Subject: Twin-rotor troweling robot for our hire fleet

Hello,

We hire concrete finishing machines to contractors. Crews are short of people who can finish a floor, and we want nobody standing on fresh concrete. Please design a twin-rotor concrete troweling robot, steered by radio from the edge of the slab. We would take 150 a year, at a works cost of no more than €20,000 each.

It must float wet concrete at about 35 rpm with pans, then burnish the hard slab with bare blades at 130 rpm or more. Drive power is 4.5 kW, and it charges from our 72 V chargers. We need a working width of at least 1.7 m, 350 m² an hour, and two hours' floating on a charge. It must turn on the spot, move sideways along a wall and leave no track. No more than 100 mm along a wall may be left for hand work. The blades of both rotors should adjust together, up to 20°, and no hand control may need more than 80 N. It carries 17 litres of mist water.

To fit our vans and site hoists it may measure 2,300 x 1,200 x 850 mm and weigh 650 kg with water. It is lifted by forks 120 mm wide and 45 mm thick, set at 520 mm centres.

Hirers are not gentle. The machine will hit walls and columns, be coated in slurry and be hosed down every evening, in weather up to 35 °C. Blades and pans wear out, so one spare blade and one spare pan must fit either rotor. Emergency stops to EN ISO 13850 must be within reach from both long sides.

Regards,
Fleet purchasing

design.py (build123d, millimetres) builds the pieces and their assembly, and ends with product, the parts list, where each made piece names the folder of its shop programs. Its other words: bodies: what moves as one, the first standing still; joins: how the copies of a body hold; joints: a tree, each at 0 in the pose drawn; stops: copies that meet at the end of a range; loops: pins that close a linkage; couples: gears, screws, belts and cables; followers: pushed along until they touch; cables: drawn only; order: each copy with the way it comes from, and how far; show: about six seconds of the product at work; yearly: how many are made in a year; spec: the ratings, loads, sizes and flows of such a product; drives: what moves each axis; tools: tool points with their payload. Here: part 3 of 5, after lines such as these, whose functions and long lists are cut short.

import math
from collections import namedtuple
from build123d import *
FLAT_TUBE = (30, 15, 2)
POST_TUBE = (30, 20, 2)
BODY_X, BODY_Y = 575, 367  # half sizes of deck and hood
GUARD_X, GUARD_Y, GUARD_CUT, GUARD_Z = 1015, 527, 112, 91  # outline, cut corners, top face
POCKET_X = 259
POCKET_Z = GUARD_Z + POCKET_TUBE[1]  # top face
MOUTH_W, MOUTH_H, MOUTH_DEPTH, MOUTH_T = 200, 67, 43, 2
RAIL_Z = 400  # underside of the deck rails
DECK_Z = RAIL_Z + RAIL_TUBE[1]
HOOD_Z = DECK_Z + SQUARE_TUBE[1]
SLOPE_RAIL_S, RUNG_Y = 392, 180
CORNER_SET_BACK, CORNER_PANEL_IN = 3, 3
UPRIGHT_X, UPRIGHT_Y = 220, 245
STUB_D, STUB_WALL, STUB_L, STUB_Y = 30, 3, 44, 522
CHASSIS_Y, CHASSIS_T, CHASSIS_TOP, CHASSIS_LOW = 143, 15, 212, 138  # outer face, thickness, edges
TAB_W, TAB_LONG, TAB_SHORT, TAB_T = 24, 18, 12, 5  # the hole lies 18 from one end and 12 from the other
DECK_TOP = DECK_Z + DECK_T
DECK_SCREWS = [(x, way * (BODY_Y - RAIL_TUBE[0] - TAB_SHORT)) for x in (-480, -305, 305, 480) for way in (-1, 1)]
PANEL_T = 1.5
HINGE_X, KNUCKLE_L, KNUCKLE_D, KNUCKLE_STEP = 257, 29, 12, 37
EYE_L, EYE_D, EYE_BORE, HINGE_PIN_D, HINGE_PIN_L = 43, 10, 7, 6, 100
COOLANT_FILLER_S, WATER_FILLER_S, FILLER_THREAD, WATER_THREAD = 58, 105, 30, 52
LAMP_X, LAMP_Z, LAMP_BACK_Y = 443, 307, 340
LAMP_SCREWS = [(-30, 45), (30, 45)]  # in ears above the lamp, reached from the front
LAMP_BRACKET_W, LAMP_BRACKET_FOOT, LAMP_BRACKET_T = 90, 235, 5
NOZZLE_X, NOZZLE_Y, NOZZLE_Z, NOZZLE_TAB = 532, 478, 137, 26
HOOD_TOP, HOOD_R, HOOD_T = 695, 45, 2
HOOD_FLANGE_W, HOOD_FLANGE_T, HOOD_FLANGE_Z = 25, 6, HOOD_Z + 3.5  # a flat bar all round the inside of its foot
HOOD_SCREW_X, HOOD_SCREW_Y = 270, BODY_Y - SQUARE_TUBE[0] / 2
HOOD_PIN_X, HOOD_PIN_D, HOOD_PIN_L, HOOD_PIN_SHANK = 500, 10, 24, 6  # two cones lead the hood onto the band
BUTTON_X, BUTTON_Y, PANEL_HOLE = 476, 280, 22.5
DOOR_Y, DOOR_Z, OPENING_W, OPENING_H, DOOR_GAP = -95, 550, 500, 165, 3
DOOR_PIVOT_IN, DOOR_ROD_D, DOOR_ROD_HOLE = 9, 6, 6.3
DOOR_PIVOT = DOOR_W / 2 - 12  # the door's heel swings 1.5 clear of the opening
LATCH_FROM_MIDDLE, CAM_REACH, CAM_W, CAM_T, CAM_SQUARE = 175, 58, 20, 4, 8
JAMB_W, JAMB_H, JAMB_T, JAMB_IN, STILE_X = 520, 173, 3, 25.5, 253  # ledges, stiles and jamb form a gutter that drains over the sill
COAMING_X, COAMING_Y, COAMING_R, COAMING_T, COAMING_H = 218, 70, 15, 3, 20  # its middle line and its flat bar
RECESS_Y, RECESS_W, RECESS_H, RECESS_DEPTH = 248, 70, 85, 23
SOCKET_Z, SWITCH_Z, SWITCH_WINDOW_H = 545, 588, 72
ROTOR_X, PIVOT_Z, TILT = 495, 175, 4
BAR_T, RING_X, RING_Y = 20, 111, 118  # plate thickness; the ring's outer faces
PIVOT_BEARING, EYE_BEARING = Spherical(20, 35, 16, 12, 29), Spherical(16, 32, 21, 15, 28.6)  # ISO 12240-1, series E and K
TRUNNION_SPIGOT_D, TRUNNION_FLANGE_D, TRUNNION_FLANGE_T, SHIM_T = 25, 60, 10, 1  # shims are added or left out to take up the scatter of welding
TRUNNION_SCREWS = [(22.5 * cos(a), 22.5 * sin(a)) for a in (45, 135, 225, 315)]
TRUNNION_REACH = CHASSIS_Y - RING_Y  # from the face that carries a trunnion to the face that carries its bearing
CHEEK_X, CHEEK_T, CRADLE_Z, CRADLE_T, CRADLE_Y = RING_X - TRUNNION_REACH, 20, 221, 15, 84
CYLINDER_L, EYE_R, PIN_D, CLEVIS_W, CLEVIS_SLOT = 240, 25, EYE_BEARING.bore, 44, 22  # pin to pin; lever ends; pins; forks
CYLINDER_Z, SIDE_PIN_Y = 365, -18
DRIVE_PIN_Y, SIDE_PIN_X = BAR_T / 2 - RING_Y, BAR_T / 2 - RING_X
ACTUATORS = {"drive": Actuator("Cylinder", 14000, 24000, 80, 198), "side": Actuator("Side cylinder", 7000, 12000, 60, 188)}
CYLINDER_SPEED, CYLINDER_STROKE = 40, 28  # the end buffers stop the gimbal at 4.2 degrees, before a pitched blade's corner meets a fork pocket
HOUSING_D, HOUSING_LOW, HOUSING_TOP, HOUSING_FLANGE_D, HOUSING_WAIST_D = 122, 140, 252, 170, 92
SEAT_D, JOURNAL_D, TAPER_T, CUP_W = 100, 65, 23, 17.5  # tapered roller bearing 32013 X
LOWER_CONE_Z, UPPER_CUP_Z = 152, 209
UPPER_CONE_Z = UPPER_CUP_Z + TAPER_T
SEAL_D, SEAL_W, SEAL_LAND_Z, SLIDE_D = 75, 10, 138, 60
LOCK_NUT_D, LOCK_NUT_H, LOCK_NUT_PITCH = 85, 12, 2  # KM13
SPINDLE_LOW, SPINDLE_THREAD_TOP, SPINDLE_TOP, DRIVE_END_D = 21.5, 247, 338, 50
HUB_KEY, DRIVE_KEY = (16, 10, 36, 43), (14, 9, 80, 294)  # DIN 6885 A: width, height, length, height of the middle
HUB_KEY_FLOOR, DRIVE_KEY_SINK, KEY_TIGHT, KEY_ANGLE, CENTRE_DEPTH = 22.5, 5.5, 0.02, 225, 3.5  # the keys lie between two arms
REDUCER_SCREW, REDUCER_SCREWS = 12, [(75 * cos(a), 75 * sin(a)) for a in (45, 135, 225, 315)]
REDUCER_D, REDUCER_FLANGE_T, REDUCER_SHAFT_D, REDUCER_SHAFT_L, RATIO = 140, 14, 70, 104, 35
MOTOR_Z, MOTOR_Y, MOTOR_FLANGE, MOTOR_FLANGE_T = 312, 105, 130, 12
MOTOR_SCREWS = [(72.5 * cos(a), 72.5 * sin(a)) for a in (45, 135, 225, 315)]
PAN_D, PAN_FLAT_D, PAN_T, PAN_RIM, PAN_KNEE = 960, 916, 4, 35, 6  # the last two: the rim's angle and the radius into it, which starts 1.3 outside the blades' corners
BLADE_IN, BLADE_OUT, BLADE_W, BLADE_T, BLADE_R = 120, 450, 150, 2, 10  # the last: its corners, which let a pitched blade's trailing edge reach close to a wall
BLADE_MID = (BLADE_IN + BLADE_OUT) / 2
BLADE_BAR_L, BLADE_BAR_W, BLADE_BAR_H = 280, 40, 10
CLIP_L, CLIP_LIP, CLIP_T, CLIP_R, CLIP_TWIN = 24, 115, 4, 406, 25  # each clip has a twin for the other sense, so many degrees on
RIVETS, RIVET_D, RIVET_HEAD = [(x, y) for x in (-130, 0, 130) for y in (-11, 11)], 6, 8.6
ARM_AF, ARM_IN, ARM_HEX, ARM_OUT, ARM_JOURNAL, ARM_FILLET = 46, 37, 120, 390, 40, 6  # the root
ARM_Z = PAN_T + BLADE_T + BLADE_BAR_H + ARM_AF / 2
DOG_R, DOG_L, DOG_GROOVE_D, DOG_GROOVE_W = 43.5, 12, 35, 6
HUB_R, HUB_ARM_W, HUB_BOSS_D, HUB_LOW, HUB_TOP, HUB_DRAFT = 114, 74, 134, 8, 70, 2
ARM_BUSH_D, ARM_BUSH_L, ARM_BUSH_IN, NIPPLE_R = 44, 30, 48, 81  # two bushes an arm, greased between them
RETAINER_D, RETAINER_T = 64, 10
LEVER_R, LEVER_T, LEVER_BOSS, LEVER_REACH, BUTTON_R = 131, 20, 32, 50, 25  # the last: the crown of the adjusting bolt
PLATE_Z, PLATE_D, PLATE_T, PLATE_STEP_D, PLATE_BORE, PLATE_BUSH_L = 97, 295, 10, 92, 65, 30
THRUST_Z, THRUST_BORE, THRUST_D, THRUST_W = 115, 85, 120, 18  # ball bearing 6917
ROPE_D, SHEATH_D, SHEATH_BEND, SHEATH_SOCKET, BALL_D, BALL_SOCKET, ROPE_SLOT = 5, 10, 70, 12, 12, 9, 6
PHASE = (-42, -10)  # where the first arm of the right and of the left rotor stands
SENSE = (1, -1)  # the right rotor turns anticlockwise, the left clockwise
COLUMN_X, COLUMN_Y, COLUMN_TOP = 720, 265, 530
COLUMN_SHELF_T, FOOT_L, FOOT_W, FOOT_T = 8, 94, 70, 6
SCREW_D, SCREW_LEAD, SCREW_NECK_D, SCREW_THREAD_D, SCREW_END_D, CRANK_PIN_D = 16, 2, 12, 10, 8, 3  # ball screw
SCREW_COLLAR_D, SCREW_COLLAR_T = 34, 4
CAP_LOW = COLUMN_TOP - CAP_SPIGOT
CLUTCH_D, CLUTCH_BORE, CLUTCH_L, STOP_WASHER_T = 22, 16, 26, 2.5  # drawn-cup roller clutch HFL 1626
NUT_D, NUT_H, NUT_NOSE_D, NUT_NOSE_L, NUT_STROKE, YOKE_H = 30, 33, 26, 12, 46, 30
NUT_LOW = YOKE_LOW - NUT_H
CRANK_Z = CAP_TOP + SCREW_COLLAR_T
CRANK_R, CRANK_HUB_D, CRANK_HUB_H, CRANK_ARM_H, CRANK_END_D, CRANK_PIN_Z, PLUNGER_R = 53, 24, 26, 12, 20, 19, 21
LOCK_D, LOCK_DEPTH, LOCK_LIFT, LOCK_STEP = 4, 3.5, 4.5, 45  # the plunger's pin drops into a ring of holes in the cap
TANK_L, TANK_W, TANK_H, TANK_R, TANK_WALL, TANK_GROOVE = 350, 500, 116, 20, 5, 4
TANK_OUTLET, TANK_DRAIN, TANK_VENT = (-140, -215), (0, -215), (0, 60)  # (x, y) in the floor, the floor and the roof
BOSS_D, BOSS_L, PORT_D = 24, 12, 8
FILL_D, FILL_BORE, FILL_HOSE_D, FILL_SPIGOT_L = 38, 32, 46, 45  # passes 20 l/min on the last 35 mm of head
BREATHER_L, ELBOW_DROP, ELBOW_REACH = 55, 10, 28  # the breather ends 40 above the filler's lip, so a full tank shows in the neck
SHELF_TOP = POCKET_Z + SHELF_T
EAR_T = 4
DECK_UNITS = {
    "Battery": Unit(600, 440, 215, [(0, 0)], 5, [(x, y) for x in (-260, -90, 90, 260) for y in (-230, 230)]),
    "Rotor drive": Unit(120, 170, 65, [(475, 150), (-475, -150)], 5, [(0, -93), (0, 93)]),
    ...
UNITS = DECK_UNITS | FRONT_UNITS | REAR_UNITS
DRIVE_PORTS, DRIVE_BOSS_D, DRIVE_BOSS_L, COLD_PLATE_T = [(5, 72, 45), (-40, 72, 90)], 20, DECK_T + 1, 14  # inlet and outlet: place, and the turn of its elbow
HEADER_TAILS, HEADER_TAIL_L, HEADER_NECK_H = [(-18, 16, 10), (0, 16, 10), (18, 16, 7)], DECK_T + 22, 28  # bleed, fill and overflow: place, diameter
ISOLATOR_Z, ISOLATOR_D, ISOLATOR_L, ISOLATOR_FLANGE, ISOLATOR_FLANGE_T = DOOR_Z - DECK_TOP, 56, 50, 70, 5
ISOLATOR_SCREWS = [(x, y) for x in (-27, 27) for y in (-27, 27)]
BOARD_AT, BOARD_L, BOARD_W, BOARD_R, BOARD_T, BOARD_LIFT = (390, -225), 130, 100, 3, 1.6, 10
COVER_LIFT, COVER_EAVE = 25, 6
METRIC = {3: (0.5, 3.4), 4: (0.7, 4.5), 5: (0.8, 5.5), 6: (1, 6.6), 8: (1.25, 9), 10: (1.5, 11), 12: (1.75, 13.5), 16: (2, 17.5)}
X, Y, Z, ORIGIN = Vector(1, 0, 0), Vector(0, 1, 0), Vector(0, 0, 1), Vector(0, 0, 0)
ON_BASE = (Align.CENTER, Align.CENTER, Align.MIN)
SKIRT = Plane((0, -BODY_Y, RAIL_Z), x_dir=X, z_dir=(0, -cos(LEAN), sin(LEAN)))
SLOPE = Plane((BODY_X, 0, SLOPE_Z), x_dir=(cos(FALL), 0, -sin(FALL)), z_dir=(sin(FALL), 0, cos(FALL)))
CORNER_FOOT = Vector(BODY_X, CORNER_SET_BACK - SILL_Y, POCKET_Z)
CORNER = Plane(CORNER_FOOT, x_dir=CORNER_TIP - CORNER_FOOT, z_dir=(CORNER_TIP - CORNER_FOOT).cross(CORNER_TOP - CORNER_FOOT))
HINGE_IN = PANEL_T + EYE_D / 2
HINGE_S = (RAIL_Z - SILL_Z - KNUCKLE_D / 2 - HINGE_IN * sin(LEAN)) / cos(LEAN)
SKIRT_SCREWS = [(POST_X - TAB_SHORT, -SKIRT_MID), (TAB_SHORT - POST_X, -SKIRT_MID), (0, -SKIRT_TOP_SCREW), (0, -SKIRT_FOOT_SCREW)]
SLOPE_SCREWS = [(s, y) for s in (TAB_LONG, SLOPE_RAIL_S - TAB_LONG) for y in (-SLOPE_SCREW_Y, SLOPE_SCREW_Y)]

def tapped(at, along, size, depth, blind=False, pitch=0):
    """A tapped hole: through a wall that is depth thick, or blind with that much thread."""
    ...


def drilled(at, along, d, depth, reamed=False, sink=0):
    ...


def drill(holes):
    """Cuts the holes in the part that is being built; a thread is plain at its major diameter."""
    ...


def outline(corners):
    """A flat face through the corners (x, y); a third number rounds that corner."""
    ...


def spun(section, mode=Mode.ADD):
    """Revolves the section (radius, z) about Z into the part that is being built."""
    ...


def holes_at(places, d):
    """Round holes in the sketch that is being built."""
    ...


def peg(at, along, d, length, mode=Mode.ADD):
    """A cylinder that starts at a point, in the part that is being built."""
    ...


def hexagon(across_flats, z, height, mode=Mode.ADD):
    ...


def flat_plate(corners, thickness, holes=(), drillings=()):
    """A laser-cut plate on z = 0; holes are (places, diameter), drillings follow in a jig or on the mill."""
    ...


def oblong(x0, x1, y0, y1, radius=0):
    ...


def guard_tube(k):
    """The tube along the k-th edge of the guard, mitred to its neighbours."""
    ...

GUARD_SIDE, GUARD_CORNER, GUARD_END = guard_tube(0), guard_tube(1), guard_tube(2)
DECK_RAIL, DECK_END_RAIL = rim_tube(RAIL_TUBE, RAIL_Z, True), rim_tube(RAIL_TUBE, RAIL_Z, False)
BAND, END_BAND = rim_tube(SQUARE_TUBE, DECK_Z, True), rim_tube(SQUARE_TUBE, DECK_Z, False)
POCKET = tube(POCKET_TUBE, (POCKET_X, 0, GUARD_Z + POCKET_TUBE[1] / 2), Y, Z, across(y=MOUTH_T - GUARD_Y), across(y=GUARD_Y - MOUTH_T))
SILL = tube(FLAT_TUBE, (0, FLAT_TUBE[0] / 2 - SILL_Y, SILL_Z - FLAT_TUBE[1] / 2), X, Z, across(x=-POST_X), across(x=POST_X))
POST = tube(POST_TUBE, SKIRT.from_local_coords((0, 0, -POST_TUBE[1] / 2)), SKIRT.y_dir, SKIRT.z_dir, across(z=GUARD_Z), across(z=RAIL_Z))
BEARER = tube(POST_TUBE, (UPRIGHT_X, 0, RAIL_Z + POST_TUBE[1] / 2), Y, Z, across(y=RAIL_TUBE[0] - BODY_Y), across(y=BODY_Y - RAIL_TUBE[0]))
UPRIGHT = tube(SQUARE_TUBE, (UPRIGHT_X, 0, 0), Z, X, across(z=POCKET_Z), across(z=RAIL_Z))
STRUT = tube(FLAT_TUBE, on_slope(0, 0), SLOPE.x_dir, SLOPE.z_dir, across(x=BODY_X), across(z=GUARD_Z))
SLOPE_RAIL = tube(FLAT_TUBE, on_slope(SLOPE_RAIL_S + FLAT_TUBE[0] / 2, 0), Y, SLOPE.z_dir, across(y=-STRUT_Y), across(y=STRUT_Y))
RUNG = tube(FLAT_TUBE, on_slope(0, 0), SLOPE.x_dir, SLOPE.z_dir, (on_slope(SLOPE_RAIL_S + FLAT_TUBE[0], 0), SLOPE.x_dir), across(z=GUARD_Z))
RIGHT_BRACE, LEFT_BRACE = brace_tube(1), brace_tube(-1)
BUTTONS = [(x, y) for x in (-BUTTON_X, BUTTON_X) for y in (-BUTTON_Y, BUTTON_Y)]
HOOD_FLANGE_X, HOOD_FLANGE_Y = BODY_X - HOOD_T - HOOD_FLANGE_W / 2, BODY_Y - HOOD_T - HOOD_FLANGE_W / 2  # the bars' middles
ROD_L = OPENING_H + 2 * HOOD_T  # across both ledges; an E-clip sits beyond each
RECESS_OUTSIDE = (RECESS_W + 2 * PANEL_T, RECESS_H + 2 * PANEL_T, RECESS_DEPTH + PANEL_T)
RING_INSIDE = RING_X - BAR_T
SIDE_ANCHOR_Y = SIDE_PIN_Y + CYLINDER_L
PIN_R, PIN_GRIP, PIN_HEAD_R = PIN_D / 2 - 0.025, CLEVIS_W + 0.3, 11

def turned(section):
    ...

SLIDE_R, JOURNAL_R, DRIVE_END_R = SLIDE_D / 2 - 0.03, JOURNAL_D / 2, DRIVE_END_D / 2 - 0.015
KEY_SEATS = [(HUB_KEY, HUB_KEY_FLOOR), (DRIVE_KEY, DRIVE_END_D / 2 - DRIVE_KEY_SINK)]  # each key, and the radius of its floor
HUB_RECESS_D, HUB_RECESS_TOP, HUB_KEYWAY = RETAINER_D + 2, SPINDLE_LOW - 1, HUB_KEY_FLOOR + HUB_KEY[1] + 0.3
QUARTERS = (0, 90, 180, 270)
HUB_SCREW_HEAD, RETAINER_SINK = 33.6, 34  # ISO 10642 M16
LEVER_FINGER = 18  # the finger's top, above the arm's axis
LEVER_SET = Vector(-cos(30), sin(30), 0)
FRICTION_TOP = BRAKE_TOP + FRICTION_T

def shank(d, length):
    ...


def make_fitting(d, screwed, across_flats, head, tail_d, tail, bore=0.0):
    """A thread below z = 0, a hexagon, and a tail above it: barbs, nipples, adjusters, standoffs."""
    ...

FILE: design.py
def make_tank_spigot():
    """Spin-welded to the tank at z = 0, for the filler hose."""
    r = FILL_D / 2
    return turned([(FILL_BORE / 2, 0), (r + 8, 0), (r + 8, 5), (r, 5), (r, FILL_SPIGOT_L - 6), (r + 0.8, FILL_SPIGOT_L - 5), (r - 1, FILL_SPIGOT_L),
                   (FILL_BORE / 2, FILL_SPIGOT_L)])


def make_outlet_elbow():
    with BuildPart() as part:
        add(make_fitting(12, 7, 17, 3, 16, ELBOW_DROP + 4))
        peg(Z * ELBOW_DROP, Y, 11, ELBOW_REACH)
        peg(-Z * 7, Z, PORT_D, 7 + ELBOW_DROP + PORT_D / 2 + 0.5, Mode.SUBTRACT)
        peg(Z * ELBOW_DROP, Y, PORT_D + 0.2, ELBOW_REACH, Mode.SUBTRACT)
    return part.part


def make_cable_ball():
    """As swaged on the rope's end."""
    with BuildPart() as part:
        Sphere(BALL_D / 2)
    return part.part


# ======== Bearings ========

def make_spherical_ring(bearing):
    """The outer ring of a spherical plain bearing, about its centre."""
    with BuildPart() as part:
        Cylinder(bearing.d / 2, bearing.ring_w)
        chamfer(part.edges().filter_by(GeomType.CIRCLE), 0.5)
        Sphere(bearing.ball_d / 2 + 0.04, mode=Mode.SUBTRACT)
    return part.part


def make_spherical_ball(bearing):
    r, half = bearing.bore / 2, bearing.ball_w / 2
    with BuildPart() as part:
        spun([(r, 0.5 - half), (r + 0.5, -half), (bearing.d, -half), (bearing.d, half), (r + 0.5, half), (r, half - 0.5)])
        Sphere(bearing.ball_d / 2, mode=Mode.INTERSECT)
    return part.part


def make_taper_cone():
    """32013 X inner ring with its rollers; its back face is z = 0."""
    r = JOURNAL_D / 2
    return turned([(r, 1.6), (r + 1.6, 0), (42, 0), (42, 3), (47.4, TAPER_T - CUP_W), (43, 20), (39, 20), (39, TAPER_T), (r, TAPER_T)])


def make_taper_cup():
    return turned([(47.5, TAPER_T - CUP_W), (SEAT_D / 2, TAPER_T - CUP_W), (SEAT_D / 2, TAPER_T), (42.2, TAPER_T)])


def make_lock_nut():
    """KM13, M65 x 2, self-locking."""
    r = LOCK_NUT_D / 2
    with BuildPart() as part:
        spun([(JOURNAL_R, 0), (r - 3, 0), (r, 2), (r, LOCK_NUT_H), (JOURNAL_R, LOCK_NUT_H)])
        with PolarLocations(r, 4):
            Box(6, 7, 3 * LOCK_NUT_H, mode=Mode.SUBTRACT)
    return part.part


def make_shaft_seal():
    lip, rim = SEAL_D / 2, SEAT_D / 2
    return turned([(rim, 0), (rim, SEAL_W), (rim - 3, SEAL_W), (rim - 3, 2.5), (lip + 4, 2.5), (lip + 4, 7), (lip + 1, 7), (lip - 0.4, 5), (lip + 1, 3), (lip + 1, 0)])


BALL_PATH_R = (THRUST_BORE + THRUST_D) / 4


def make_thrust_inner():
    """6917 inner ring with its balls."""
    bore, land, balls = THRUST_BORE / 2, BALL_PATH_R - 4, BALL_PATH_R + 5.9
    return turned([(bore, 0, 1.1), (land, 0), (land, 4), (balls, 4), (balls, THRUST_W - 4), (land, THRUST_W - 4), (land, THRUST_W), (bore, THRUST_W, 1.1)])


def make_thrust_outer():
    rim, land, race = THRUST_D / 2, BALL_PATH_R + 4, BALL_PATH_R + 6
    return turned([(land, 0), (rim, 0), (rim, THRUST_W), (land, THRUST_W), (land, THRUST_W - 3.9), (race, THRUST_W - 3.9), (race, 3.9), (land, 3.9)])


SCREW_TOP, SCREW_SHOULDER, SCREW_TAPPED = CRANK_Z + CRANK_HUB_H, CAP_LOW - STOP_WASHER_T - 0.3, 14

def make_pitch_screw():
    """Rolled ball screw, with its ends machined by its maker; z is the height above the slab."""
    end_r = SCREW_END_D / 2 - 0.02
    with BuildPart() as part:
        spun([(0, NUT_LOW), (SCREW_D / 2 - 1, NUT_LOW), (SCREW_D / 2, NUT_LOW + 1), (SCREW_D / 2, SCREW_SHOULDER), (SCREW_NECK_D / 2, SCREW_SHOULDER),
              (SCREW_NECK_D / 2, FRICTION_TOP), (SCREW_THREAD_D / 2, FRICTION_TOP), (SCREW_THREAD_D / 2, CRANK_Z), (end_r, CRANK_Z),
              (end_r, SCREW_TOP - 0.6), (end_r - 0.6, SCREW_TOP), (0, SCREW_TOP)])
        drill([tapped((0, 0, NUT_LOW), Z, 6, SCREW_TAPPED, blind=True), drilled((0, SCREW_END_D / 2, CRANK_Z + CRANK_PIN_Z), -Y, CRANK_PIN_D, SCREW_END_D)])
    return part.part


def make_pitch_nut():
    """The ball nut, with wipers and a threaded nose."""
    bore = SCREW_D / 2 + 0.04
    return turned([(bore, 0), (NUT_D / 2, 0), (NUT_D / 2, NUT_H), (NUT_NOSE_D / 2, NUT_H), (NUT_NOSE_D / 2, NUT_H + NUT_NOSE_L - 1),
                   (NUT_NOSE_D / 2 - 1, NUT_H + NUT_NOSE_L), (bore, NUT_H + NUT_NOSE_L)])


# ======== Reducer, motor and tilt cylinder ========

def make_reducer_case():
    """Right-angle planetary reducer; z is the height above the slab, the motor lies along +y."""
    foot, shoulder, top, adapter, r = HOUSING_TOP + REDUCER_FLANGE_T, 340, 372, 16, REDUCER_D / 2
    with BuildPart() as part:
        spun([(0, HOUSING_TOP - 4), (SEAT_D / 2 - 0.05, HOUSING_TOP - 4), (SEAT_D / 2 - 0.05, HOUSING_TOP), (HOUSING_FLANGE_D / 2, HOUSING_TOP),
              (HOUSING_FLANGE_D / 2, foot), (r, foot), (r, shoulder, 4), (56, shoulder), (56, top - 8, 4), (40, top - 8), (40, top, 3), (0, top)])
        with BuildSketch(Plane.XZ):
            with Locations((0, MOTOR_Z)):
                RectangleRounded(80, 80, 10)
        extrude(amount=adapter - MOTOR_Y)
        with BuildSketch(Plane.XZ.offset(adapter - MOTOR_Y)):
            with Locations((0, MOTOR_Z)):
                RectangleRounded(MOTOR_FLANGE, MOTOR_FLANGE, 12)
        extrude(amount=-adapter)
        peg((0, 0, HOUSING_TOP - 4), Z, REDUCER_SHAFT_D + 0.2, REDUCER_SHAFT_L + 2.1, Mode.SUBTRACT)
        peg((0, MOTOR_Y, MOTOR_Z), -Y, 40.2, MOTOR_Y, Mode.SUBTRACT)
        peg((0, 0, HOUSING_TOP + 7.9), Z, REDUCER_SHAFT_D + 16.2, 14.2, Mode.SUBTRACT)
        peg((0, MOTOR_Y - 15.9, MOTOR_Z), -Y, 56.2, 14.2, Mode.SUBTRACT)
        peg((0, MOTOR_Y, MOTOR_Z), -Y, 110, 5, Mode.SUBTRACT)
        for x, y in REDUCER_SCREWS:
            peg((x, y, HOUSING_TOP), Z, METRIC[REDUCER_SCREW][1], REDUCER_FLANGE_T, Mode.SUBTRACT)
            peg((x, y, foot), Z, 22, top - foot, Mode.SUBTRACT)
        for x, z in MOTOR_SCREWS:
            peg((x, MOTOR_Y, MOTOR_Z + z), -Y, 8, adapter, Mode.SUBTRACT)
    return part.part


def keyed_sleeve(d, length, bore, depth, key_width, key_top):
    """A hollow shaft of the reducer, with the ring of its bearing."""
    with BuildPart() as part:
        peg(ORIGIN, Z, d, length)
        peg(Z * 10, Z, d + 16, 14)
        peg(ORIGIN, Z, bore, depth, Mode.SUBTRACT)
        extrude(outline(oblong(0, key_top, -key_width / 2, key_width / 2)), depth, mode=Mode.SUBTRACT)
    return part.part


def make_reducer_output():
    return keyed_sleeve(REDUCER_SHAFT_D, REDUCER_SHAFT_L, DRIVE_END_D, SPINDLE_TOP - HOUSING_TOP + 5, DRIVE_KEY[0], 28.8)


def make_reducer_input():
    return keyed_sleeve(40, 63, 22, 52, 6, 13.8)


POWER_SOCKET, ENCODER_SOCKET = (0, 178, -72), (28, 178, -72)  # they face down, so that the cables hang in loops
JACKET_IN, JACKET_OUT = (-36, 147, -72), (-42, 156, 56)  # coolant enters low and leaves at the top, with the air


def make_motor_stator():
    """Servo motor with water jacket and encoder, along +y from its flange."""
    with BuildPart() as part:
        with BuildSketch(Plane.XZ):
            RectangleRounded(MOTOR_FLANGE, MOTOR_FLANGE, 12)
            holes_at(MOTOR_SCREWS, METRIC[8][1])
        extrude(amount=-MOTOR_FLANGE_T)
        peg(ORIGIN, -Y, 109.96, 4)
        peg(ORIGIN, Y, 124, 176)
        peg(ORIGIN, Y, 96, 208)
        for at, d in ((POWER_SOCKET, 26), (ENCODER_SOCKET, 16)):
            peg(at, Z, d, 44)
        peg(JACKET_OUT, X, 10, 36)
        peg(JACKET_IN, Z, 10, 32)
        peg(-Y * 4, Y, 25.2, 30, Mode.SUBTRACT)
        peg(Y * 26, Y, 70.4, 130, Mode.SUBTRACT)
    return part.part


def make_motor_rotor():
    """Along +z from the flange, with the key in its shaft."""
    with BuildPart() as part:
        spun([(0, -56), (11, -56), (11, -5), (12.5, -5), (12.5, 26.1), (35, 26.1), (35, 155.9), (0, 155.9)])
        extrude(Pos(0, 0, -52) * outline(oblong(0, 13.5, -3, 3)), 40)
    return part.part


CLEVIS_R = 18


def cylinder_socket(actuator):
    """Its mouth and the way it faces: at the free end of the motor, or under it on the cylinder that rides on the ring"""
    if actuator is ACTUATORS["side"]:
        return Vector(actuator.motor_end - 28, actuator.body + 4, actuator.body / 2 + 12), Z
    return Vector(actuator.motor_end + 12, actuator.body + 4, 0), X


def clevis(x0, x1, pin):
    """A fork end between x0 and x1, with its pin along y and a lead-in for the eye, in the part that is being built."""
    half = CLEVIS_SLOT / 2
    jaw = [(half + 1, -CLEVIS_R - 1), (half, 3 - CLEVIS_R), (half, CLEVIS_R - 3), (half + 1, CLEVIS_R + 1)]
    extrude(Plane.XZ * outline(oblong(x0, x1, -CLEVIS_R, CLEVIS_R, 6)), CLEVIS_W / 2, both=True)
    extrude(Plane.YZ.offset(pin) * outline(jaw + [(-y, -z) for y, z in jaw]), EYE_R + 4, both=True, mode=Mode.SUBTRACT)
    peg((pin, -CLEVIS_W / 2, 0), Y, PIN_D, CLEVIS_W, Mode.SUBTRACT)


def make_cylinder_case(actuator):
    """Ball-screw cylinder with its geared servo motor folded back beside it; its rear pin is the origin."""
    half, far, gears = actuator.body / 2, 1.5 * actuator.body + 4, 57
    mouth, way = cylinder_socket(actuator)
    with BuildPart() as part:
        clevis(-CLEVIS_R, 41, 0)
        extrude(Plane.YZ.offset(gears) * outline(oblong(-half, far, -half, half, 8)), -26)
        extrude(Plane.YZ.offset(gears) * outline(oblong(-half, half, -half, half, 8)), 172 - gears)
        extrude(Plane.YZ.offset(gears) * outline(oblong(half + 4, far, -half, half, 8)), actuator.motor_end - gears)
        peg(X * 172, X, 44, 8)
        peg(mouth, -way, 18, 12)
        peg(X * 180, -X, 25.1, 80 + CYLINDER_STROKE / 2, Mode.SUBTRACT)
    return part.part


def make_cylinder_rod():
    with BuildPart() as part:
        clevis(198, CYLINDER_L + CLEVIS_R, CYLINDER_L)
        peg(X * 100, X, 25, 104)
    return part.part


# ======== Electrics, lamps and fittings ========

# Sockets and hose tails of each unit: how many on top, and at which ends along x
SOCKETS = {"Battery": (0, []), "Rotor drive": (6, []), "Tilt drive": (5, []), "Converter": (3, []), "Distribution block": (8, []), "Contactor": (3, []),
           "Fuse": (2, []), "Charge fuse": (2, []), "Charge relay": (4, []), "Hood socket": (0, []), "Receiver": (5, []),
           "Safety relay": (8, []), "Attitude sensor": (2, []), "Spray pump": (1, [-1, 1]), "Spray valve": (5, [-1]), "Radiator": (2, []), "Coolant pump": (1, [-1, 1])}
# Those that lie elsewhere; the radiator's are its bottom outlet, and the filling and bleed tails of its top tank
OTHER_SOCKETS = {"Battery": [(Vector(-308, 55 * k - 50, 150), -X) for k in (0, 1, 2, 3, 4, -1)],
                 "Hood socket": [(Vector(x, y, 38), Z) for x in (12, 30, 48) for y in (9, -9)],
                 "Radiator": [(Vector(143, y, z), X) for y, z in ((21, 45), (-21, 110), (-21, 138))]}


def sockets_of(name):
    """Each socket's mouth and the way it faces, in the unit's own coordinates; those on top come first."""
    unit, (count, ends) = UNITS[name], SOCKETS[name]
    along, span = (X, unit.length) if unit.length > unit.width else (Y, unit.width)
    tops = [(along * ((k + 0.5) / count - 0.5) * 0.9 * span + Z * (unit.height + 8), Z) for k in range(count)]
    return tops + [(Vector(way * (unit.length / 2 + 8), 0, 45), way * X) for way in ends] + OTHER_SOCKETS.get(name, [])


(INLET_X, PORT_Y, _), (OUTLET_X, *_) = DRIVE_PORTS
COLD_CHANNEL = [(OUTLET_X - 5, PORT_Y + 5), (OUTLET_X - 5, -PORT_Y), (-OUTLET_X + 5, -PORT_Y), (-OUTLET_X + 5, PORT_Y + 5), (INLET_X - 5, PORT_Y + 5), (INLET_X - 5, PORT_Y - 5),
                (-OUTLET_X - 5, PORT_Y - 5), (-OUTLET_X - 5, 10 - PORT_Y), (OUTLET_X + 5, 10 - PORT_Y), (OUTLET_X + 5, PORT_Y + 5)]


def make_unit(name):
    """A housing on its mounting ears, with its keyed sockets or hose tails."""
    length, width, height, _, size, screws = UNITS[name]
    with BuildPart() as part:
        with BuildSketch():
            RectangleRounded(length, width, 5)
        extrude(amount=height)
        with BuildSketch():
            with Locations(*screws):
                RectangleRounded(4.4 * size, 4.4 * size, 4)
            holes_at(screws, METRIC[size][1])
        extrude(amount=EAR_T)
        for mouth, way in sockets_of(name):
            peg(mouth, -way, min(20, 0.75 * max(length, width) / len(sockets_of(name))), 10)
        if name == "Rotor drive":
            with BuildSketch(Plane.XY.offset(COLD_PLATE_T)):
                Rectangle(length + 1, width + 1)
                RectangleRounded(length - 2, width - 2, 4, mode=Mode.SUBTRACT)
            extrude(amount=1, mode=Mode.SUBTRACT)
            for x, y, _ in DRIVE_PORTS:
                peg((x, y, 0), -Z, DRIVE_BOSS_D, DRIVE_BOSS_L)
                peg((x, y, -DRIVE_BOSS_L), Z, 12, DRIVE_BOSS_L, Mode.SUBTRACT)
                peg((x, y, 0), Z, PORT_D, COLD_PLATE_T - 3, Mode.SUBTRACT)
            extrude(Pos(0, 0, 3) * outline(COLD_CHANNEL), COLD_PLATE_T - 6, mode=Mode.SUBTRACT)
        if name == "Radiator":
            for x in (-length / 4, length / 4):
                peg((x, width / 2, height / 2), -Y, 116, 24, Mode.SUBTRACT)
                peg((x, width / 2, height / 2), -Y, 44, 24)
    return part.part


# The main pole's way in and way out, then the second pole's
ISOLATOR_SOCKETS = [(14, -8, 18), (-14, -8, 18), (-10, 15, 10), (10, 15, 10)]


def make_isolator():
    """Its flange lies on z = 0; a padlock goes through the knob's bar."""
    with BuildPart() as part:
        with BuildSketch():
            RectangleRounded(ISOLATOR_FLANGE, ISOLATOR_FLANGE, 6)
            holes_at(ISOLATOR_SCREWS, METRIC[5][1])
        extrude(amount=ISOLATOR_FLANGE_T)
        peg(ORIGIN, -Z, ISOLATOR_D, ISOLATOR_L)
        peg(ORIGIN, Z, 48, 14)
        extrude(outline(oblong(-6, 6, -24, 24, 5)), 36)
        peg((-6, 0, 26), X, 9, 12, Mode.SUBTRACT)
        for x, y, d in ISOLATOR_SOCKETS:
            peg((x, y, -ISOLATOR_L), -Z, d, 8)
    return part.part


HEADER = UNITS["Header tank"]
HEADER_TOP, COOLANT_THREAD = HEADER.height + HEADER_NECK_H, 36


def make_header_tank():
    """The loop's highest point. The cap's valve shuts the floor of its neck, and a duct leads from above the valve down to the overflow tail."""
    (duct_x, duct_y, _), wall, duct_z = HEADER_TAILS[2], 3, HEADER.height + 7
    duct = Vector(duct_x, duct_y)
    with BuildPart() as part:
        with BuildSketch():
            RectangleRounded(HEADER.length, HEADER.width, 5)
        extrude(amount=HEADER.height)
        with BuildSketch():
            with Locations(*HEADER.screws):
                RectangleRounded(20, 22, 4)
            holes_at(HEADER.screws, METRIC[HEADER.screw][1])
        extrude(amount=EAR_T)
        with BuildSketch(Plane.XY.offset(wall)):
            RectangleRounded(HEADER.length - 2 * wall, HEADER.width - 2 * wall, 2)
        extrude(amount=HEADER.height - 2 * wall, mode=Mode.SUBTRACT)
        peg(Z * HEADER.height, Z, COOLANT_THREAD, HEADER_NECK_H)
        peg(duct, Z, 16, duct_z + 5)
        peg(Z * (HEADER.height - wall), Z, 16, 2 * wall, Mode.SUBTRACT)
        peg(Z * (HEADER.height + wall), Z, 28, HEADER_NECK_H, Mode.SUBTRACT)
        for x, y, d in HEADER_TAILS:
            peg((x, y, 0), -Z, d, HEADER_TAIL_L)
            peg((x, y, -HEADER_TAIL_L), Z, d - 2, HEADER_TAIL_L + wall, Mode.SUBTRACT)
        peg(duct, Z, 5, duct_z + 3, Mode.SUBTRACT)
        peg(duct + Z * duct_z, -duct, 4, duct.length, Mode.SUBTRACT)
    return part.part


def make_pressure_cap():
    """Its gasket lies on the neck's lip at z = 0, and its sprung valve, with the vacuum valve in it, on the neck's floor."""
    r, floor = COOLANT_THREAD / 2, 3 - HEADER_NECK_H
    return turned([(0, floor), (11, floor), (11, floor + 3), (7, floor + 3), (7, 0), (r, 0), (r, -12), (r + 6, -12, 1), (r + 6, 6, 2), (0, 6)])


PLUG_X, PLUG_H = -30, 64


def make_hood_plug():
    """Latches on its socket behind the left door; all the hood's leads leave by its gland."""
    with BuildPart() as part:
        with BuildSketch():
            RectangleRounded(56, 34, 5)
        extrude(amount=PLUG_H - 14)
        peg(ORIGIN, Z, 32, PLUG_H)
    return part.part


def make_lamp():
    """Work light; its back is z = 0."""
    with BuildPart() as part:
        with BuildSketch():
            RectangleRounded(100, 72, 6)
        extrude(amount=46)
        with BuildSketch():
            with Locations(*LAMP_SCREWS):
                RectangleRounded(18, 22, 4)
            holes_at(LAMP_SCREWS, METRIC[5][1])
        extrude(amount=EAR_T)
        peg((0, 44, 18), -Y, 12, 9)
    return part.part


def make_lamp_lens():
    return flat_plate(oblong(-46, 46, -32, 32, 3), 2)


def stud(length):
    """The M22 x 1.5 stem of a part for a 22 mm panel hole."""
    return [(0, -length), (10, -length), (11, 1 - length), (11, 0)]


def make_stop_button():
    return turned(stud(40) + [(15, 0), (15, 12), (14, 12), (14, 17), (20, 24), (20, 28, 1.5), (12, 31, 10), (0, 31)])


def make_beacon_base():
    return turned(stud(16) + [(35, 0), (35, 26), (0, 26)])


def make_beacon_dome():
    with BuildPart() as part:
        Sphere(35, arc_size1=0, align=ON_BASE)
    return part.part


def make_antenna():
    return turned(stud(16) + [(42, 0), (42, 15, 4), (0, 15)])


def make_main_switch():
    return turned(stud(24) + [(15, 0), (15, 6, 1.5), (10, 6), (10, 9, 1), (0, 9)])


def make_charging_socket():
    with BuildPart() as part:
        spun(stud(24) + [(0, 0)])
        extrude(outline(oblong(-32, 32, -39, 39, 4)), 18)
        extrude(Pos(0, 0, 18) * outline(oblong(-28, 28, -35, 30, 6)), 4)
    return part.part


LATCH_DEPTH = JAMB_IN + JAMB_T  # how far the cam's face lies behind the door's
CAM_WASHER_T = 1.2


def make_latch_body():
    with BuildPart() as part:
        with BuildSketch():
            SlotOverall(112, 28)
        extrude(amount=4)
        spun(stud(LATCH_DEPTH - 0.1) + [(0, 0)])
        peg(-Z * LATCH_DEPTH, Z, 14.1, LATCH_DEPTH + 4, Mode.SUBTRACT)
    return part.part


def make_latch_handle():
    """The handle with its spindle, whose square takes the cam."""
    with BuildPart() as part:
        with BuildSketch(Plane.XY.offset(4.1)):
            SlotOverall(104, 22)
        extrude(amount=7)
        fillet(part.edges().group_by(Axis.Z)[-1], 3)
        peg(Z * 5, -Z, 14, 5 + LATCH_DEPTH)
        extrude(Pos(0, 0, -LATCH_DEPTH) * outline(oblong(-4, 4, -4, 4, 0.5)), 0.2 - CAM_T)
        peg(-Z * (LATCH_DEPTH + CAM_T), Z, 5, 10, Mode.SUBTRACT)
    return part.part


NECK_L = 12


def make_filler_neck():
    """The coolant's. It stands on the panel at z = 0; M36 x 2 for the cap above, M30 x 1.5 for the recovery bottle below."""
    return turned([(12, -NECK_L), (FILLER_THREAD / 2, -NECK_L), (FILLER_THREAD / 2, 0), (COOLANT_THREAD / 2, 0), (COOLANT_THREAD / 2, 32), (12, 32)])


BOTTLE_X, BOTTLE_Y, BOTTLE_Z, BOTTLE_R, BOTTLE_WALL = (-21, 72), (-100, 25), (-48, -6), 10, 2
BOTTLE_TAIL = Vector(BOTTLE_X[1] - 9, BOTTLE_Y[1] + 16, BOTTLE_Z[0] + 9)


def make_recovery_bottle():
    """Hangs under the right slope as the filler neck's nut; its tail leaves its lowest edge. Kept half full, it takes what the warm loop lets out, and gives it back."""
    with BuildPart() as part:
        for inset, mode in ((0, Mode.ADD), (BOTTLE_WALL, Mode.SUBTRACT)):
            side = outline(oblong(BOTTLE_X[0] + inset, BOTTLE_X[1] - inset, BOTTLE_Z[0] + inset, BOTTLE_Z[1] - inset, BOTTLE_R - inset))
            extrude(Pos(0, BOTTLE_Y[0] + inset, 0) * (Plane.XZ * side), BOTTLE_Y[1] - BOTTLE_Y[0] - 2 * inset, dir=Y, mode=mode)
        peg(-Z * PANEL_T, -Z, FILLER_THREAD + 8, NECK_L - PANEL_T)
        peg(-Z * PANEL_T, -Z, FILLER_THREAD, NECK_L, Mode.SUBTRACT)
        peg(BOTTLE_TAIL, -Y, 7, BOTTLE_TAIL.Y - BOTTLE_Y[1])
        peg(BOTTLE_TAIL, -Y, 5, BOTTLE_TAIL.Y - BOTTLE_Y[1] + BOTTLE_WALL, Mode.SUBTRACT)
    return part.part


WATER_SPOUT, WATER_NUT_D, WATER_NUT_H, WATER_GRIP_ANGLE = Vector(0, -55, -62), 72, 5.5, 60


def make_water_neck():
    """Comes up through the panel, whose outer face is z = 0; its ring nut and its cap share one thread, and its hose spigot is moulded on."""
    r, floor = WATER_THREAD / 2, WATER_SPOUT.Z - FILL_D / 2
    with BuildPart() as part:
        spun([(0, floor - 4), (r, floor - 4, 3), (r, -PANEL_T - 4), (r + 6, -PANEL_T - 4), (r + 6, -PANEL_T), (r, -PANEL_T), (r, 32), (0, 32)])
        peg(WATER_SPOUT, Y, FILL_D, -WATER_SPOUT.Y)
        peg(Z * floor, Z, WATER_THREAD - 8, 32 - floor, Mode.SUBTRACT)
        peg(WATER_SPOUT, Y, FILL_BORE, -WATER_SPOUT.Y, Mode.SUBTRACT)
    return part.part


def make_coolant_cap():
    """Its dipstick reaches into the recovery bottle."""
    with BuildPart() as part:
        spun([(COOLANT_THREAD / 2, 25), (25, 25, 1), (25, 36, 2), (0, 37), (0, BOTTLE_Z[0] + 5), (2, BOTTLE_Z[0] + 5), (2, 32), (COOLANT_THREAD / 2, 32)])
        peg((7, 0, 32), Z, 1.5, 5, Mode.SUBTRACT)
    return part.part


def make_water_cap():
    """Round, with a grip bar across its top."""
    r = WATER_THREAD / 2
    with BuildPart() as part:
        spun([(r, 20), (39, 20, 1), (39, 42, 2), (0, 42), (0, 32), (r, 32)])
        extrude(Rot(0, 0, WATER_GRIP_ANGLE) * Plane.XZ.location * outline([(-32, 40), (32, 40), (32, 54, 4), (-32, 54, 4)]), 5, both=True)
    return part.part


def make_nozzle():
    return turned([(1.5, -24), (3.5, -24), (3.5, -10), (5, -9), (5, 0), (9, 0), (9, 7), (6, 10), (0.5, 10), (0.5, 6), (1.5, 5)])


PLUNGER_LOW, PLUNGER_TOP = 0.5 - SCREW_COLLAR_T, CRANK_ARM_H + 4


def make_plunger():
    """The body of an index plunger M6; z = 0 is the crank's underside."""
    with BuildPart() as part:
        peg(Z * PLUNGER_LOW, Z, 6, CRANK_ARM_H - PLUNGER_LOW)
        hexagon(8, CRANK_ARM_H, PLUNGER_TOP - CRANK_ARM_H)
        peg(Z * PLUNGER_LOW, Z, LOCK_D + 0.06, PLUNGER_TOP - PLUNGER_LOW, Mode.SUBTRACT)
    return part.part


def make_plunger_pin():
    """Its sprung pin and knob; lifted and turned, it rests clear of the cap."""
    return turned(shank(LOCK_D, SCREW_COLLAR_T + LOCK_DEPTH) + [(LOCK_D / 2, PLUNGER_TOP), (3.5, PLUNGER_TOP), (3.5, PLUNGER_TOP + 3), (5.5, PLUNGER_TOP + 5),
                                                                (5.5, PLUNGER_TOP + 9, 2), (0, PLUNGER_TOP + 9)])


# ======== Where the copies lie. Most come in pairs, turned half round about Z: right or front first ========

HALF_TURN = Rot(0, 0, 180)
RIGHT = Pos(ROTOR_X, 0, 0)
SIDES = ("right", "left")


def both(*places):
    return [*places, *(HALF_TURN * place for place in places)]


def in_units(*places):
    """Places that are measured from the right rotor's axis, and their twins."""
    return both(*(RIGHT * place for place in places))


ROTORS = [unit * Rot(0, 0, phase) for unit, phase in zip(in_units(Pos()), PHASE)]


def on_rotors(*places):
    return [rotor * place for rotor in ROTORS for place in places]


def on_arms(places):
    """places(sense) gives the places on an arm that points along +X."""
    return [rotor * Rot(0, 0, angle) * place for rotor, sense in zip(ROTORS, SENSE) for angle in QUARTERS for place in places(sense)]


def facing(at, z_dir, x_dir=None):
    """A place whose z points that way; unless x is given, its y is as nearly up as can be."""
    z_dir = Vector(z_dir)
    return Plane(at, x_dir=x_dir or (Z.cross(z_dir) if abs(z_dir.Z) < 0.99 else X), z_dir=z_dir).location


def lengthwise(y):
    """An upright plate along X, whose thickness runs from y toward -Y."""
    return facing((0, y, 0), -Y)


def crosswise(x):
    """An upright plate along Y, whose thickness runs from x toward +X."""
    return facing((x, 0, 0), X)


def lever_place(sense):
    return facing((LEVER_R + sense * LEVER_T / 2, 0, ARM_Z), -sense * X, -sense * Y)


def clip_place(sense):
    return Pos(CLIP_R, sense * BLADE_W / 2, PAN_T) * Rot(0, 0, 90 * sense)


def unit_places(name):
    """The left drives are turned half round, like all that they drive."""
    return [Pos(x, y, DECK_TOP if name in DECK_UNITS else SHELF_TOP) * (HALF_TURN if x < 0 and name.endswith("drive") else Pos()) for x, y in UNITS[name].places]


def unit_screws(units, z):
    return [Pos(x + dx, y + dy, z + EAR_T) for unit in units.values() for x, y in unit.places for dx, dy in unit.screws]


FLIP = Rot(180, 0, 0)
ON_SKIRT, ON_SLOPE = SKIRT.location, SLOPE.location
HINGE_LINE = ON_SKIRT * Pos(0, -HINGE_S, -HINGE_IN) * Rot(0, 90, 0)
DOORS = [facing((way * BODY_X, DOOR_Y, DOOR_Z), -way * X, Y) for way in (1, -1)]
LATCHES = [door * Pos(-LATCH_FROM_MIDDLE, 0, 0) for door in DOORS]
HANDLES = [latch * FLIP * Rot(0, 0, turn) for latch, turn in zip(LATCHES, (90, 0))]
DOOR_PIVOTS = [Pos(way * (BODY_X - DOOR_PIVOT_IN), DOOR_Y + DOOR_PIVOT, DOOR_Z - OPENING_H / 2 - HOOD_T) for way in (1, -1)]
RECESSES = [facing((way * (BODY_X - HOOD_T - RECESS_OUTSIDE[2]), RECESS_Y, z), way * X) for way, z in ((1, SOCKET_Z), (-1, SWITCH_Z))]
LAMPS = [facing((x, -LAMP_BACK_Y, LAMP_Z), -Y) for x in (LAMP_X, -LAMP_X)]
NOZZLES = [facing((x, -NOZZLE_Y, NOZZLE_Z), -Y) for x in (NOZZLE_X, -NOZZLE_X)]
FILLERS = [ON_SLOPE * Pos(COOLANT_FILLER_S, 0, PANEL_T), HALF_TURN * ON_SLOPE * Pos(WATER_FILLER_S, 0, PANEL_T)]
# The faces that carry the trunnions: drive-tilt pivots first, then side-tilt pivots
TRUNNIONS = [facing(way * reach + Z * PIVOT_Z, way) for way, reach in ((-Y, CHASSIS_Y), (Y, CHASSIS_Y), (X, RING_X), (-X, RING_X))]
PIVOTS = [trunnion * Pos(0, 0, -TRUNNION_REACH - PIVOT_BEARING.ring_w / 2) for trunnion in TRUNNIONS]
CYLINDERS = [facing((-CYLINDER_L, DRIVE_PIN_Y, CYLINDER_Z), -Z, X), facing((SIDE_PIN_X, SIDE_ANCHOR_Y, CYLINDER_Z), -Z, -Y)]
CLEVISES = [cylinder * facing((x, 0, 0), -Y, Z) for cylinder in CYLINDERS for x in (0, CYLINDER_L)]
AT_COLUMN, AT_TANK, AT_MOTOR = Pos(COLUMN_X, COLUMN_Y, 0), Pos(0, 0, CHASSIS_TOP), Pos(0, MOTOR_Y, MOTOR_Z)
AT_CRANK, AT_BOARD = AT_COLUMN * Pos(0, 0, CRANK_Z), Pos(*BOARD_AT, DECK_TOP + BOARD_LIFT)
BOSSES = [AT_TANK * Pos(*TANK_OUTLET, 0) * FLIP, AT_TANK * Pos(*TANK_DRAIN, 0) * FLIP, AT_TANK * Pos(*TANK_VENT, TANK_H)]
KEYED, AT_COVER = Rot(0, 0, KEY_ANGLE), AT_BOARD * Pos(0, 0, BOARD_T + COVER_LIFT)
SLEEVES, HOOD_WASHER_T = both(*[Pos(x, -HOOD_SCREW_Y, RAIL_Z) for x in (HOOD_SCREW_X, -HOOD_SCREW_X)]), 1.6
POST_MIDDLE, STRUT_MIDDLE = BODY_X - POST_TUBE[0] / 2, BODY_Y - FLAT_TUBE[0] / 2
BLADE_TOP, AT_ISOLATOR = PAN_T + BLADE_T, unit_places("Isolator bracket")[0] * facing(Z * ISOLATOR_Z, -X)

AT = {
    # frame
    "Guard side": both(GUARD_SIDE.place), "Guard end": both(GUARD_END.place), "Guard corner": both(GUARD_CORNER.place, guard_tube(3).place),
    "Fork pocket": both(POCKET.place), "Sill": both(SILL.place),
    "Pocket mouth": both(*[facing((x, -GUARD_Y, GUARD_Z + MOUTH_H / 2), Y) for x in (POCKET_X, -POCKET_X)]),
    "Post": both(*[Pos(x, 0, 0) * POST.place for x in (POST_MIDDLE, -POST_MIDDLE)]),
    "Stub": both(*[facing((way * (BODY_X + STUB_D / 2), -STUB_Y, GUARD_Z + STUB_D / 2), Y) for way in (1, -1)]),
    "Upright": both(*[Pos(0, y, 0) * UPRIGHT.place for y in (-UPRIGHT_Y, UPRIGHT_Y)]),
    "Deck rail": both(DECK_RAIL.place), "Deck end rail": both(DECK_END_RAIL.place), "Deck bearer": both(BEARER.place),
    "Band": both(BAND.place), "End band": both(END_BAND.place),
    "Strut": both(*[Pos(0, y, 0) * STRUT.place for y in (-STRUT_MIDDLE, STRUT_MIDDLE)]), "Slope rail": both(SLOPE_RAIL.place),
    "Rung": both(*[Pos(0, y, 0) * RUNG.place for y in (-RUNG_Y, RUNG_Y)]),
    "Right brace": both(RIGHT_BRACE.place), "Left brace": both(LEFT_BRACE.place),
    "Corner panel": both(CORNER.location * Pos(0, 0, -CORNER_PANEL_IN - PANEL_T),
                         facing(Vector(-CORNER_FOOT.X, CORNER_FOOT.Y, CORNER_FOOT.Z), (CORNER.z_dir.X, -CORNER.z_dir.Y, -CORNER.z_dir.Z),
                                (-CORNER.x_dir.X, CORNER.x_dir.Y, 0)) * Pos(0, 0, CORNER_PANEL_IN)),
    "Chassis plate": both(lengthwise(CHASSIS_T - CHASSIS_Y)), "Cylinder anchor": both(lengthwise(DRIVE_PIN_Y + BAR_T / 2)),
    "Anchor packer": both(lengthwise(-RING_Y)),
    "Pump shelf": [Pos(0, 0, POCKET_Z)], "Radiator shelf": [Pos(0, 0, POCKET_Z)], "Column shelf": [AT_COLUMN * Pos(0, 0, CHASSIS_TOP - COLUMN_SHELF_T)],

    "Panel tab": both(*[ON_SKIRT * Pos(x, y, -PANEL_T - TAB_T) * Rot(0, 0, turn) for (x, y), turn in zip(SKIRT_SCREWS, (0, 180, 90, 90))],
                      *[ON_SLOPE * Pos(s, y, -TAB_T) * Rot(0, 0, turn) for (s, y), turn in zip(SLOPE_SCREWS, (0, 0, 180, 180))],
                      *[Pos(x, y, DECK_Z - TAB_T) * Rot(0, 0, -90) for x, y in DECK_SCREWS if y < 0]),
    "Hinge knuckle": both(*[HINGE_LINE * Pos(0, 0, x + step - KNUCKLE_L / 2) for x in (HINGE_X, -HINGE_X) for step in (-KNUCKLE_STEP, KNUCKLE_STEP)]),
    "Hinge eye": both(*[HINGE_LINE * Pos(0, 0, x - EYE_L / 2) for x in (HINGE_X, -HINGE_X)]),
    "Hinge pin": both(*[HINGE_LINE * Pos(0, 0, x - HINGE_PIN_L / 2) for x in (HINGE_X, -HINGE_X)]),
    "Lamp bracket": both(*[lamp * Pos(0, 0, -LAMP_BRACKET_T) for lamp in LAMPS]), "Nozzle tab": both(*[nozzle * Pos(0, 0, -TAB_T) for nozzle in NOZZLES]),
    "Deck plate": [Pos(0, 0, DECK_Z)], "Deck screw": [Pos(x, y, DECK_TOP) for x, y in DECK_SCREWS],
    # panels and hood
    "Skirt": both(ON_SKIRT * Pos(0, 0, -PANEL_T)), "Right slope": [ON_SLOPE], "Left slope": [HALF_TURN * ON_SLOPE],
    "Skirt screw": both(*[ON_SKIRT * Pos(x, y, 0) for x, y in SKIRT_SCREWS]), "Slope screw": both(*[ON_SLOPE * Pos(s, y, PANEL_T) for s, y in SLOPE_SCREWS]),
    "Hood wrapper": [Pos()], "Hood side": both(lengthwise(HOOD_T - BODY_Y)), "Recess box": RECESSES,
    "Hood sleeve": SLEEVES, "Hood washer": [at * FLIP for at in SLEEVES], "Hood screw": [at * FLIP * Pos(0, 0, HOOD_WASHER_T) for at in SLEEVES],
    "Hood pin": both(Pos(HOOD_PIN_X, -HOOD_SCREW_Y, HOOD_Z)), "Hood gasket": [Pos(0, 0, HOOD_Z)],
    "Hood flange": both(Pos(0, -HOOD_FLANGE_Y, HOOD_FLANGE_Z + HOOD_FLANGE_T / 2)),
    "End flange": [facing((way * HOOD_FLANGE_X, 0, HOOD_FLANGE_Z + HOOD_FLANGE_T / 2), way * Z, Y) for way in (1, -1)],
    "Door": DOORS, "Door ledge": [door * facing((0, y, 0), -Y, X) for door in DOORS for y in (OPENING_H / 2 + HOOD_T, -OPENING_H / 2)],
    "Door stile": [door * facing((x, 0, 0), X, Y) for door in DOORS for x in (STILE_X, -STILE_X - HOOD_T)], "Door jamb": [door * Pos(0, 0, JAMB_IN) for door in DOORS],
    "Door coaming": [door * Pos(0, 0, JAMB_IN - COAMING_H) * Rot(0, 0, turn) for door in DOORS for turn in (0, 180)],
    "Door gasket": [door * Pos(0, 0, PANEL_T) for door in DOORS],
    "Door rod": DOOR_PIVOTS, "Door washer": [pivot * Pos(0, 0, HOOD_T) for pivot in DOOR_PIVOTS],
    "Door clip": [pivot * Pos(0, 0, z) * Rot(0, 0, -90) for pivot in DOOR_PIVOTS for z in (-0.95, ROD_L + 0.25)],
    "Latch body": HANDLES, "Latch handle": HANDLES, "Latch nut": [latch * Pos(0, 0, PANEL_T) for latch in LATCHES],
    "Latch cam": [latch * Pos(0, 0, LATCH_DEPTH) * HALF_TURN for latch in LATCHES], "Cam washer": [latch * Pos(0, 0, LATCH_DEPTH + CAM_T) for latch in LATCHES],
    "Cam screw": [latch * Pos(0, 0, LATCH_DEPTH + CAM_T + CAM_WASHER_T) for latch in LATCHES],
    "Stop button": both(Pos(BUTTON_X, BUTTON_Y, HOOD_TOP)), "Antenna": [Pos(-BUTTON_X, BUTTON_Y, HOOD_TOP)],
    "Beacon base": [Pos(BUTTON_X, -BUTTON_Y, HOOD_TOP)], "Beacon dome": [Pos(BUTTON_X, -BUTTON_Y, HOOD_TOP + 26)],
    "Charging socket": [RECESSES[0] * Pos(0, 0, PANEL_T)], "Main switch": [RECESSES[1] * Pos(0, 0, PANEL_T)],
    "Panel nut": [*[Pos(x, y, HOOD_TOP - HOOD_T) * FLIP for x, y in BUTTONS], *[recess * FLIP for recess in RECESSES]],
    "Filler neck": FILLERS[:1], "Recovery bottle": FILLERS[:1], "Coolant cap": FILLERS[:1],
    "Water neck": FILLERS[1:], "Water neck nut": FILLERS[1:], "Water cap": FILLERS[1:],
    "Lamp": both(*LAMPS), "Lamp lens": both(*[lamp * Pos(0, 0, 46) for lamp in LAMPS]), "Nozzle": both(*NOZZLES),
    "Lamp screw": both(*[lamp * Pos(x, y, EAR_T) for lamp in LAMPS for x, y in LAMP_SCREWS]),
    # gimbals
    "Ring side": in_units(HALF_TURN * lengthwise(BAR_T - RING_Y)), "Ring lever": in_units(lengthwise(BAR_T - RING_Y)),
    "Ring end": in_units(crosswise(RING_INSIDE)), "Ring outrigger": in_units(crosswise(-RING_X)),
    "Cradle plate": in_units(Pos(0, 0, CRADLE_Z)), "Cradle mast": in_units(crosswise(-RING_X)),
    "Inner cheek": in_units(HALF_TURN * crosswise(CHEEK_X - CHEEK_T)), "Outer cheek": in_units(crosswise(CHEEK_X - CHEEK_T)),
    "Trunnion shim": in_units(*TRUNNIONS), "Trunnion": in_units(*[face * Pos(0, 0, SHIM_T) for face in TRUNNIONS]),
    "Flange screw": in_units(*[face * Pos(x, y, SHIM_T + TRUNNION_FLANGE_T) for face in TRUNNIONS for x, y in TRUNNION_SCREWS]),
    "Pivot bearing": in_units(*PIVOTS), "Pivot ball": in_units(*PIVOTS), "Eye bearing": in_units(*CLEVISES), "Eye ball": in_units(*CLEVISES),
    **{actuator.name + part: in_units(place) for actuator, place in zip(ACTUATORS.values(), CYLINDERS) for part in ("", " rod")},
    "Clevis pin": in_units(*[fork * Pos(0, 0, -CLEVIS_W / 2) for fork in CLEVISES]),
    "Pin clip": in_units(*[fork * Pos(0, 0, PIN_GRIP - CLEVIS_W / 2 + 0.05) for fork in CLEVISES]),
    # spindles and their drives
    "Spindle housing": in_units(Pos()), "Spindle": on_rotors(KEYED), "Shaft seal": in_units(Pos(0, 0, HOUSING_LOW + 1)), "Lock nut": on_rotors(Pos(0, 0, UPPER_CONE_Z)),
    "Taper cone": in_units(Pos(0, 0, LOWER_CONE_Z), Pos(0, 0, UPPER_CONE_Z) * FLIP), "Taper cup": in_units(Pos(0, 0, LOWER_CONE_Z), Pos(0, 0, UPPER_CONE_Z) * FLIP),
    **{name: on_rotors(KEYED * facing((floor, 0, key[3]), X, Z)) for name, (key, floor) in zip(("Hub key", "Drive key"), KEY_SEATS)},
    "Reducer case": in_units(Pos()), "Reducer output": on_rotors(Pos(0, 0, HOUSING_TOP - 2) * KEYED), "Reducer input": in_units(AT_MOTOR * facing(-Y * 6, -Y, X)),
    "Reducer screw": in_units(*[Pos(x, y, HOUSING_TOP + REDUCER_FLANGE_T) for x, y in REDUCER_SCREWS]),
    "Motor stator": in_units(AT_MOTOR), "Motor rotor": in_units(AT_MOTOR * facing(ORIGIN, Y, X)),
    "Motor screw": in_units(*[AT_MOTOR * facing((x, MOTOR_FLANGE_T, z), Y) for x, z in MOTOR_SCREWS]),
    # rotors
    "Spider hub": ROTORS, "Hub retainer": on_rotors(Pos(0, 0, HUB_RECESS_TOP - RETAINER_T)), "Hub cap": on_rotors(Pos(0, 0, HUB_LOW)),
    "Hub screw": on_rotors(Pos(0, 0, HUB_RECESS_TOP - RETAINER_T + (RETAINER_SINK - HUB_SCREW_HEAD) / 2) * FLIP),
    "Arm bush": on_arms(lambda sense: [facing((r, 0, ARM_Z), X) for r in (ARM_BUSH_IN, HUB_R - ARM_BUSH_L)]),
    "Blade arm": on_arms(lambda sense: [facing(Z * ARM_Z, X)]),
    "Dog screw": on_arms(lambda sense: [Pos(DOG_R, 0, ARM_Z - DOG_GROOVE_D / 2 - DOG_L - 0.2) * FLIP]),
    "Grease nipple": on_arms(lambda sense: [facing((NIPPLE_R, HUB_ARM_W / 2, ARM_Z), Y)]),
    "Lift lever": on_arms(lambda sense: [lever_place(sense)]),
    "Lever set screw": on_arms(lambda sense: [lever_place(sense) * facing(LEVER_SET * (ARM_AF / 2 + 10) + Z * LEVER_T / 2, LEVER_SET)]),
    "Adjusting bolt": on_arms(lambda sense: [Pos(LEVER_R, -sense * LEVER_REACH, PLATE_Z - BUTTON_R)]),
    "Adjusting nut": on_arms(lambda sense: [Pos(LEVER_R, -sense * LEVER_REACH, ARM_Z + LEVER_FINGER)]),
    "Blade": on_arms(lambda sense: [Pos(BLADE_MID, 0, PAN_T)]), "Blade bar": on_arms(lambda sense: [Pos(BLADE_MID, 0, BLADE_TOP + BLADE_BAR_H / 2)]),
    "Blade rivet": on_arms(lambda sense: [Pos(BLADE_MID + x, y, PAN_T) for x, y in RIVETS]),
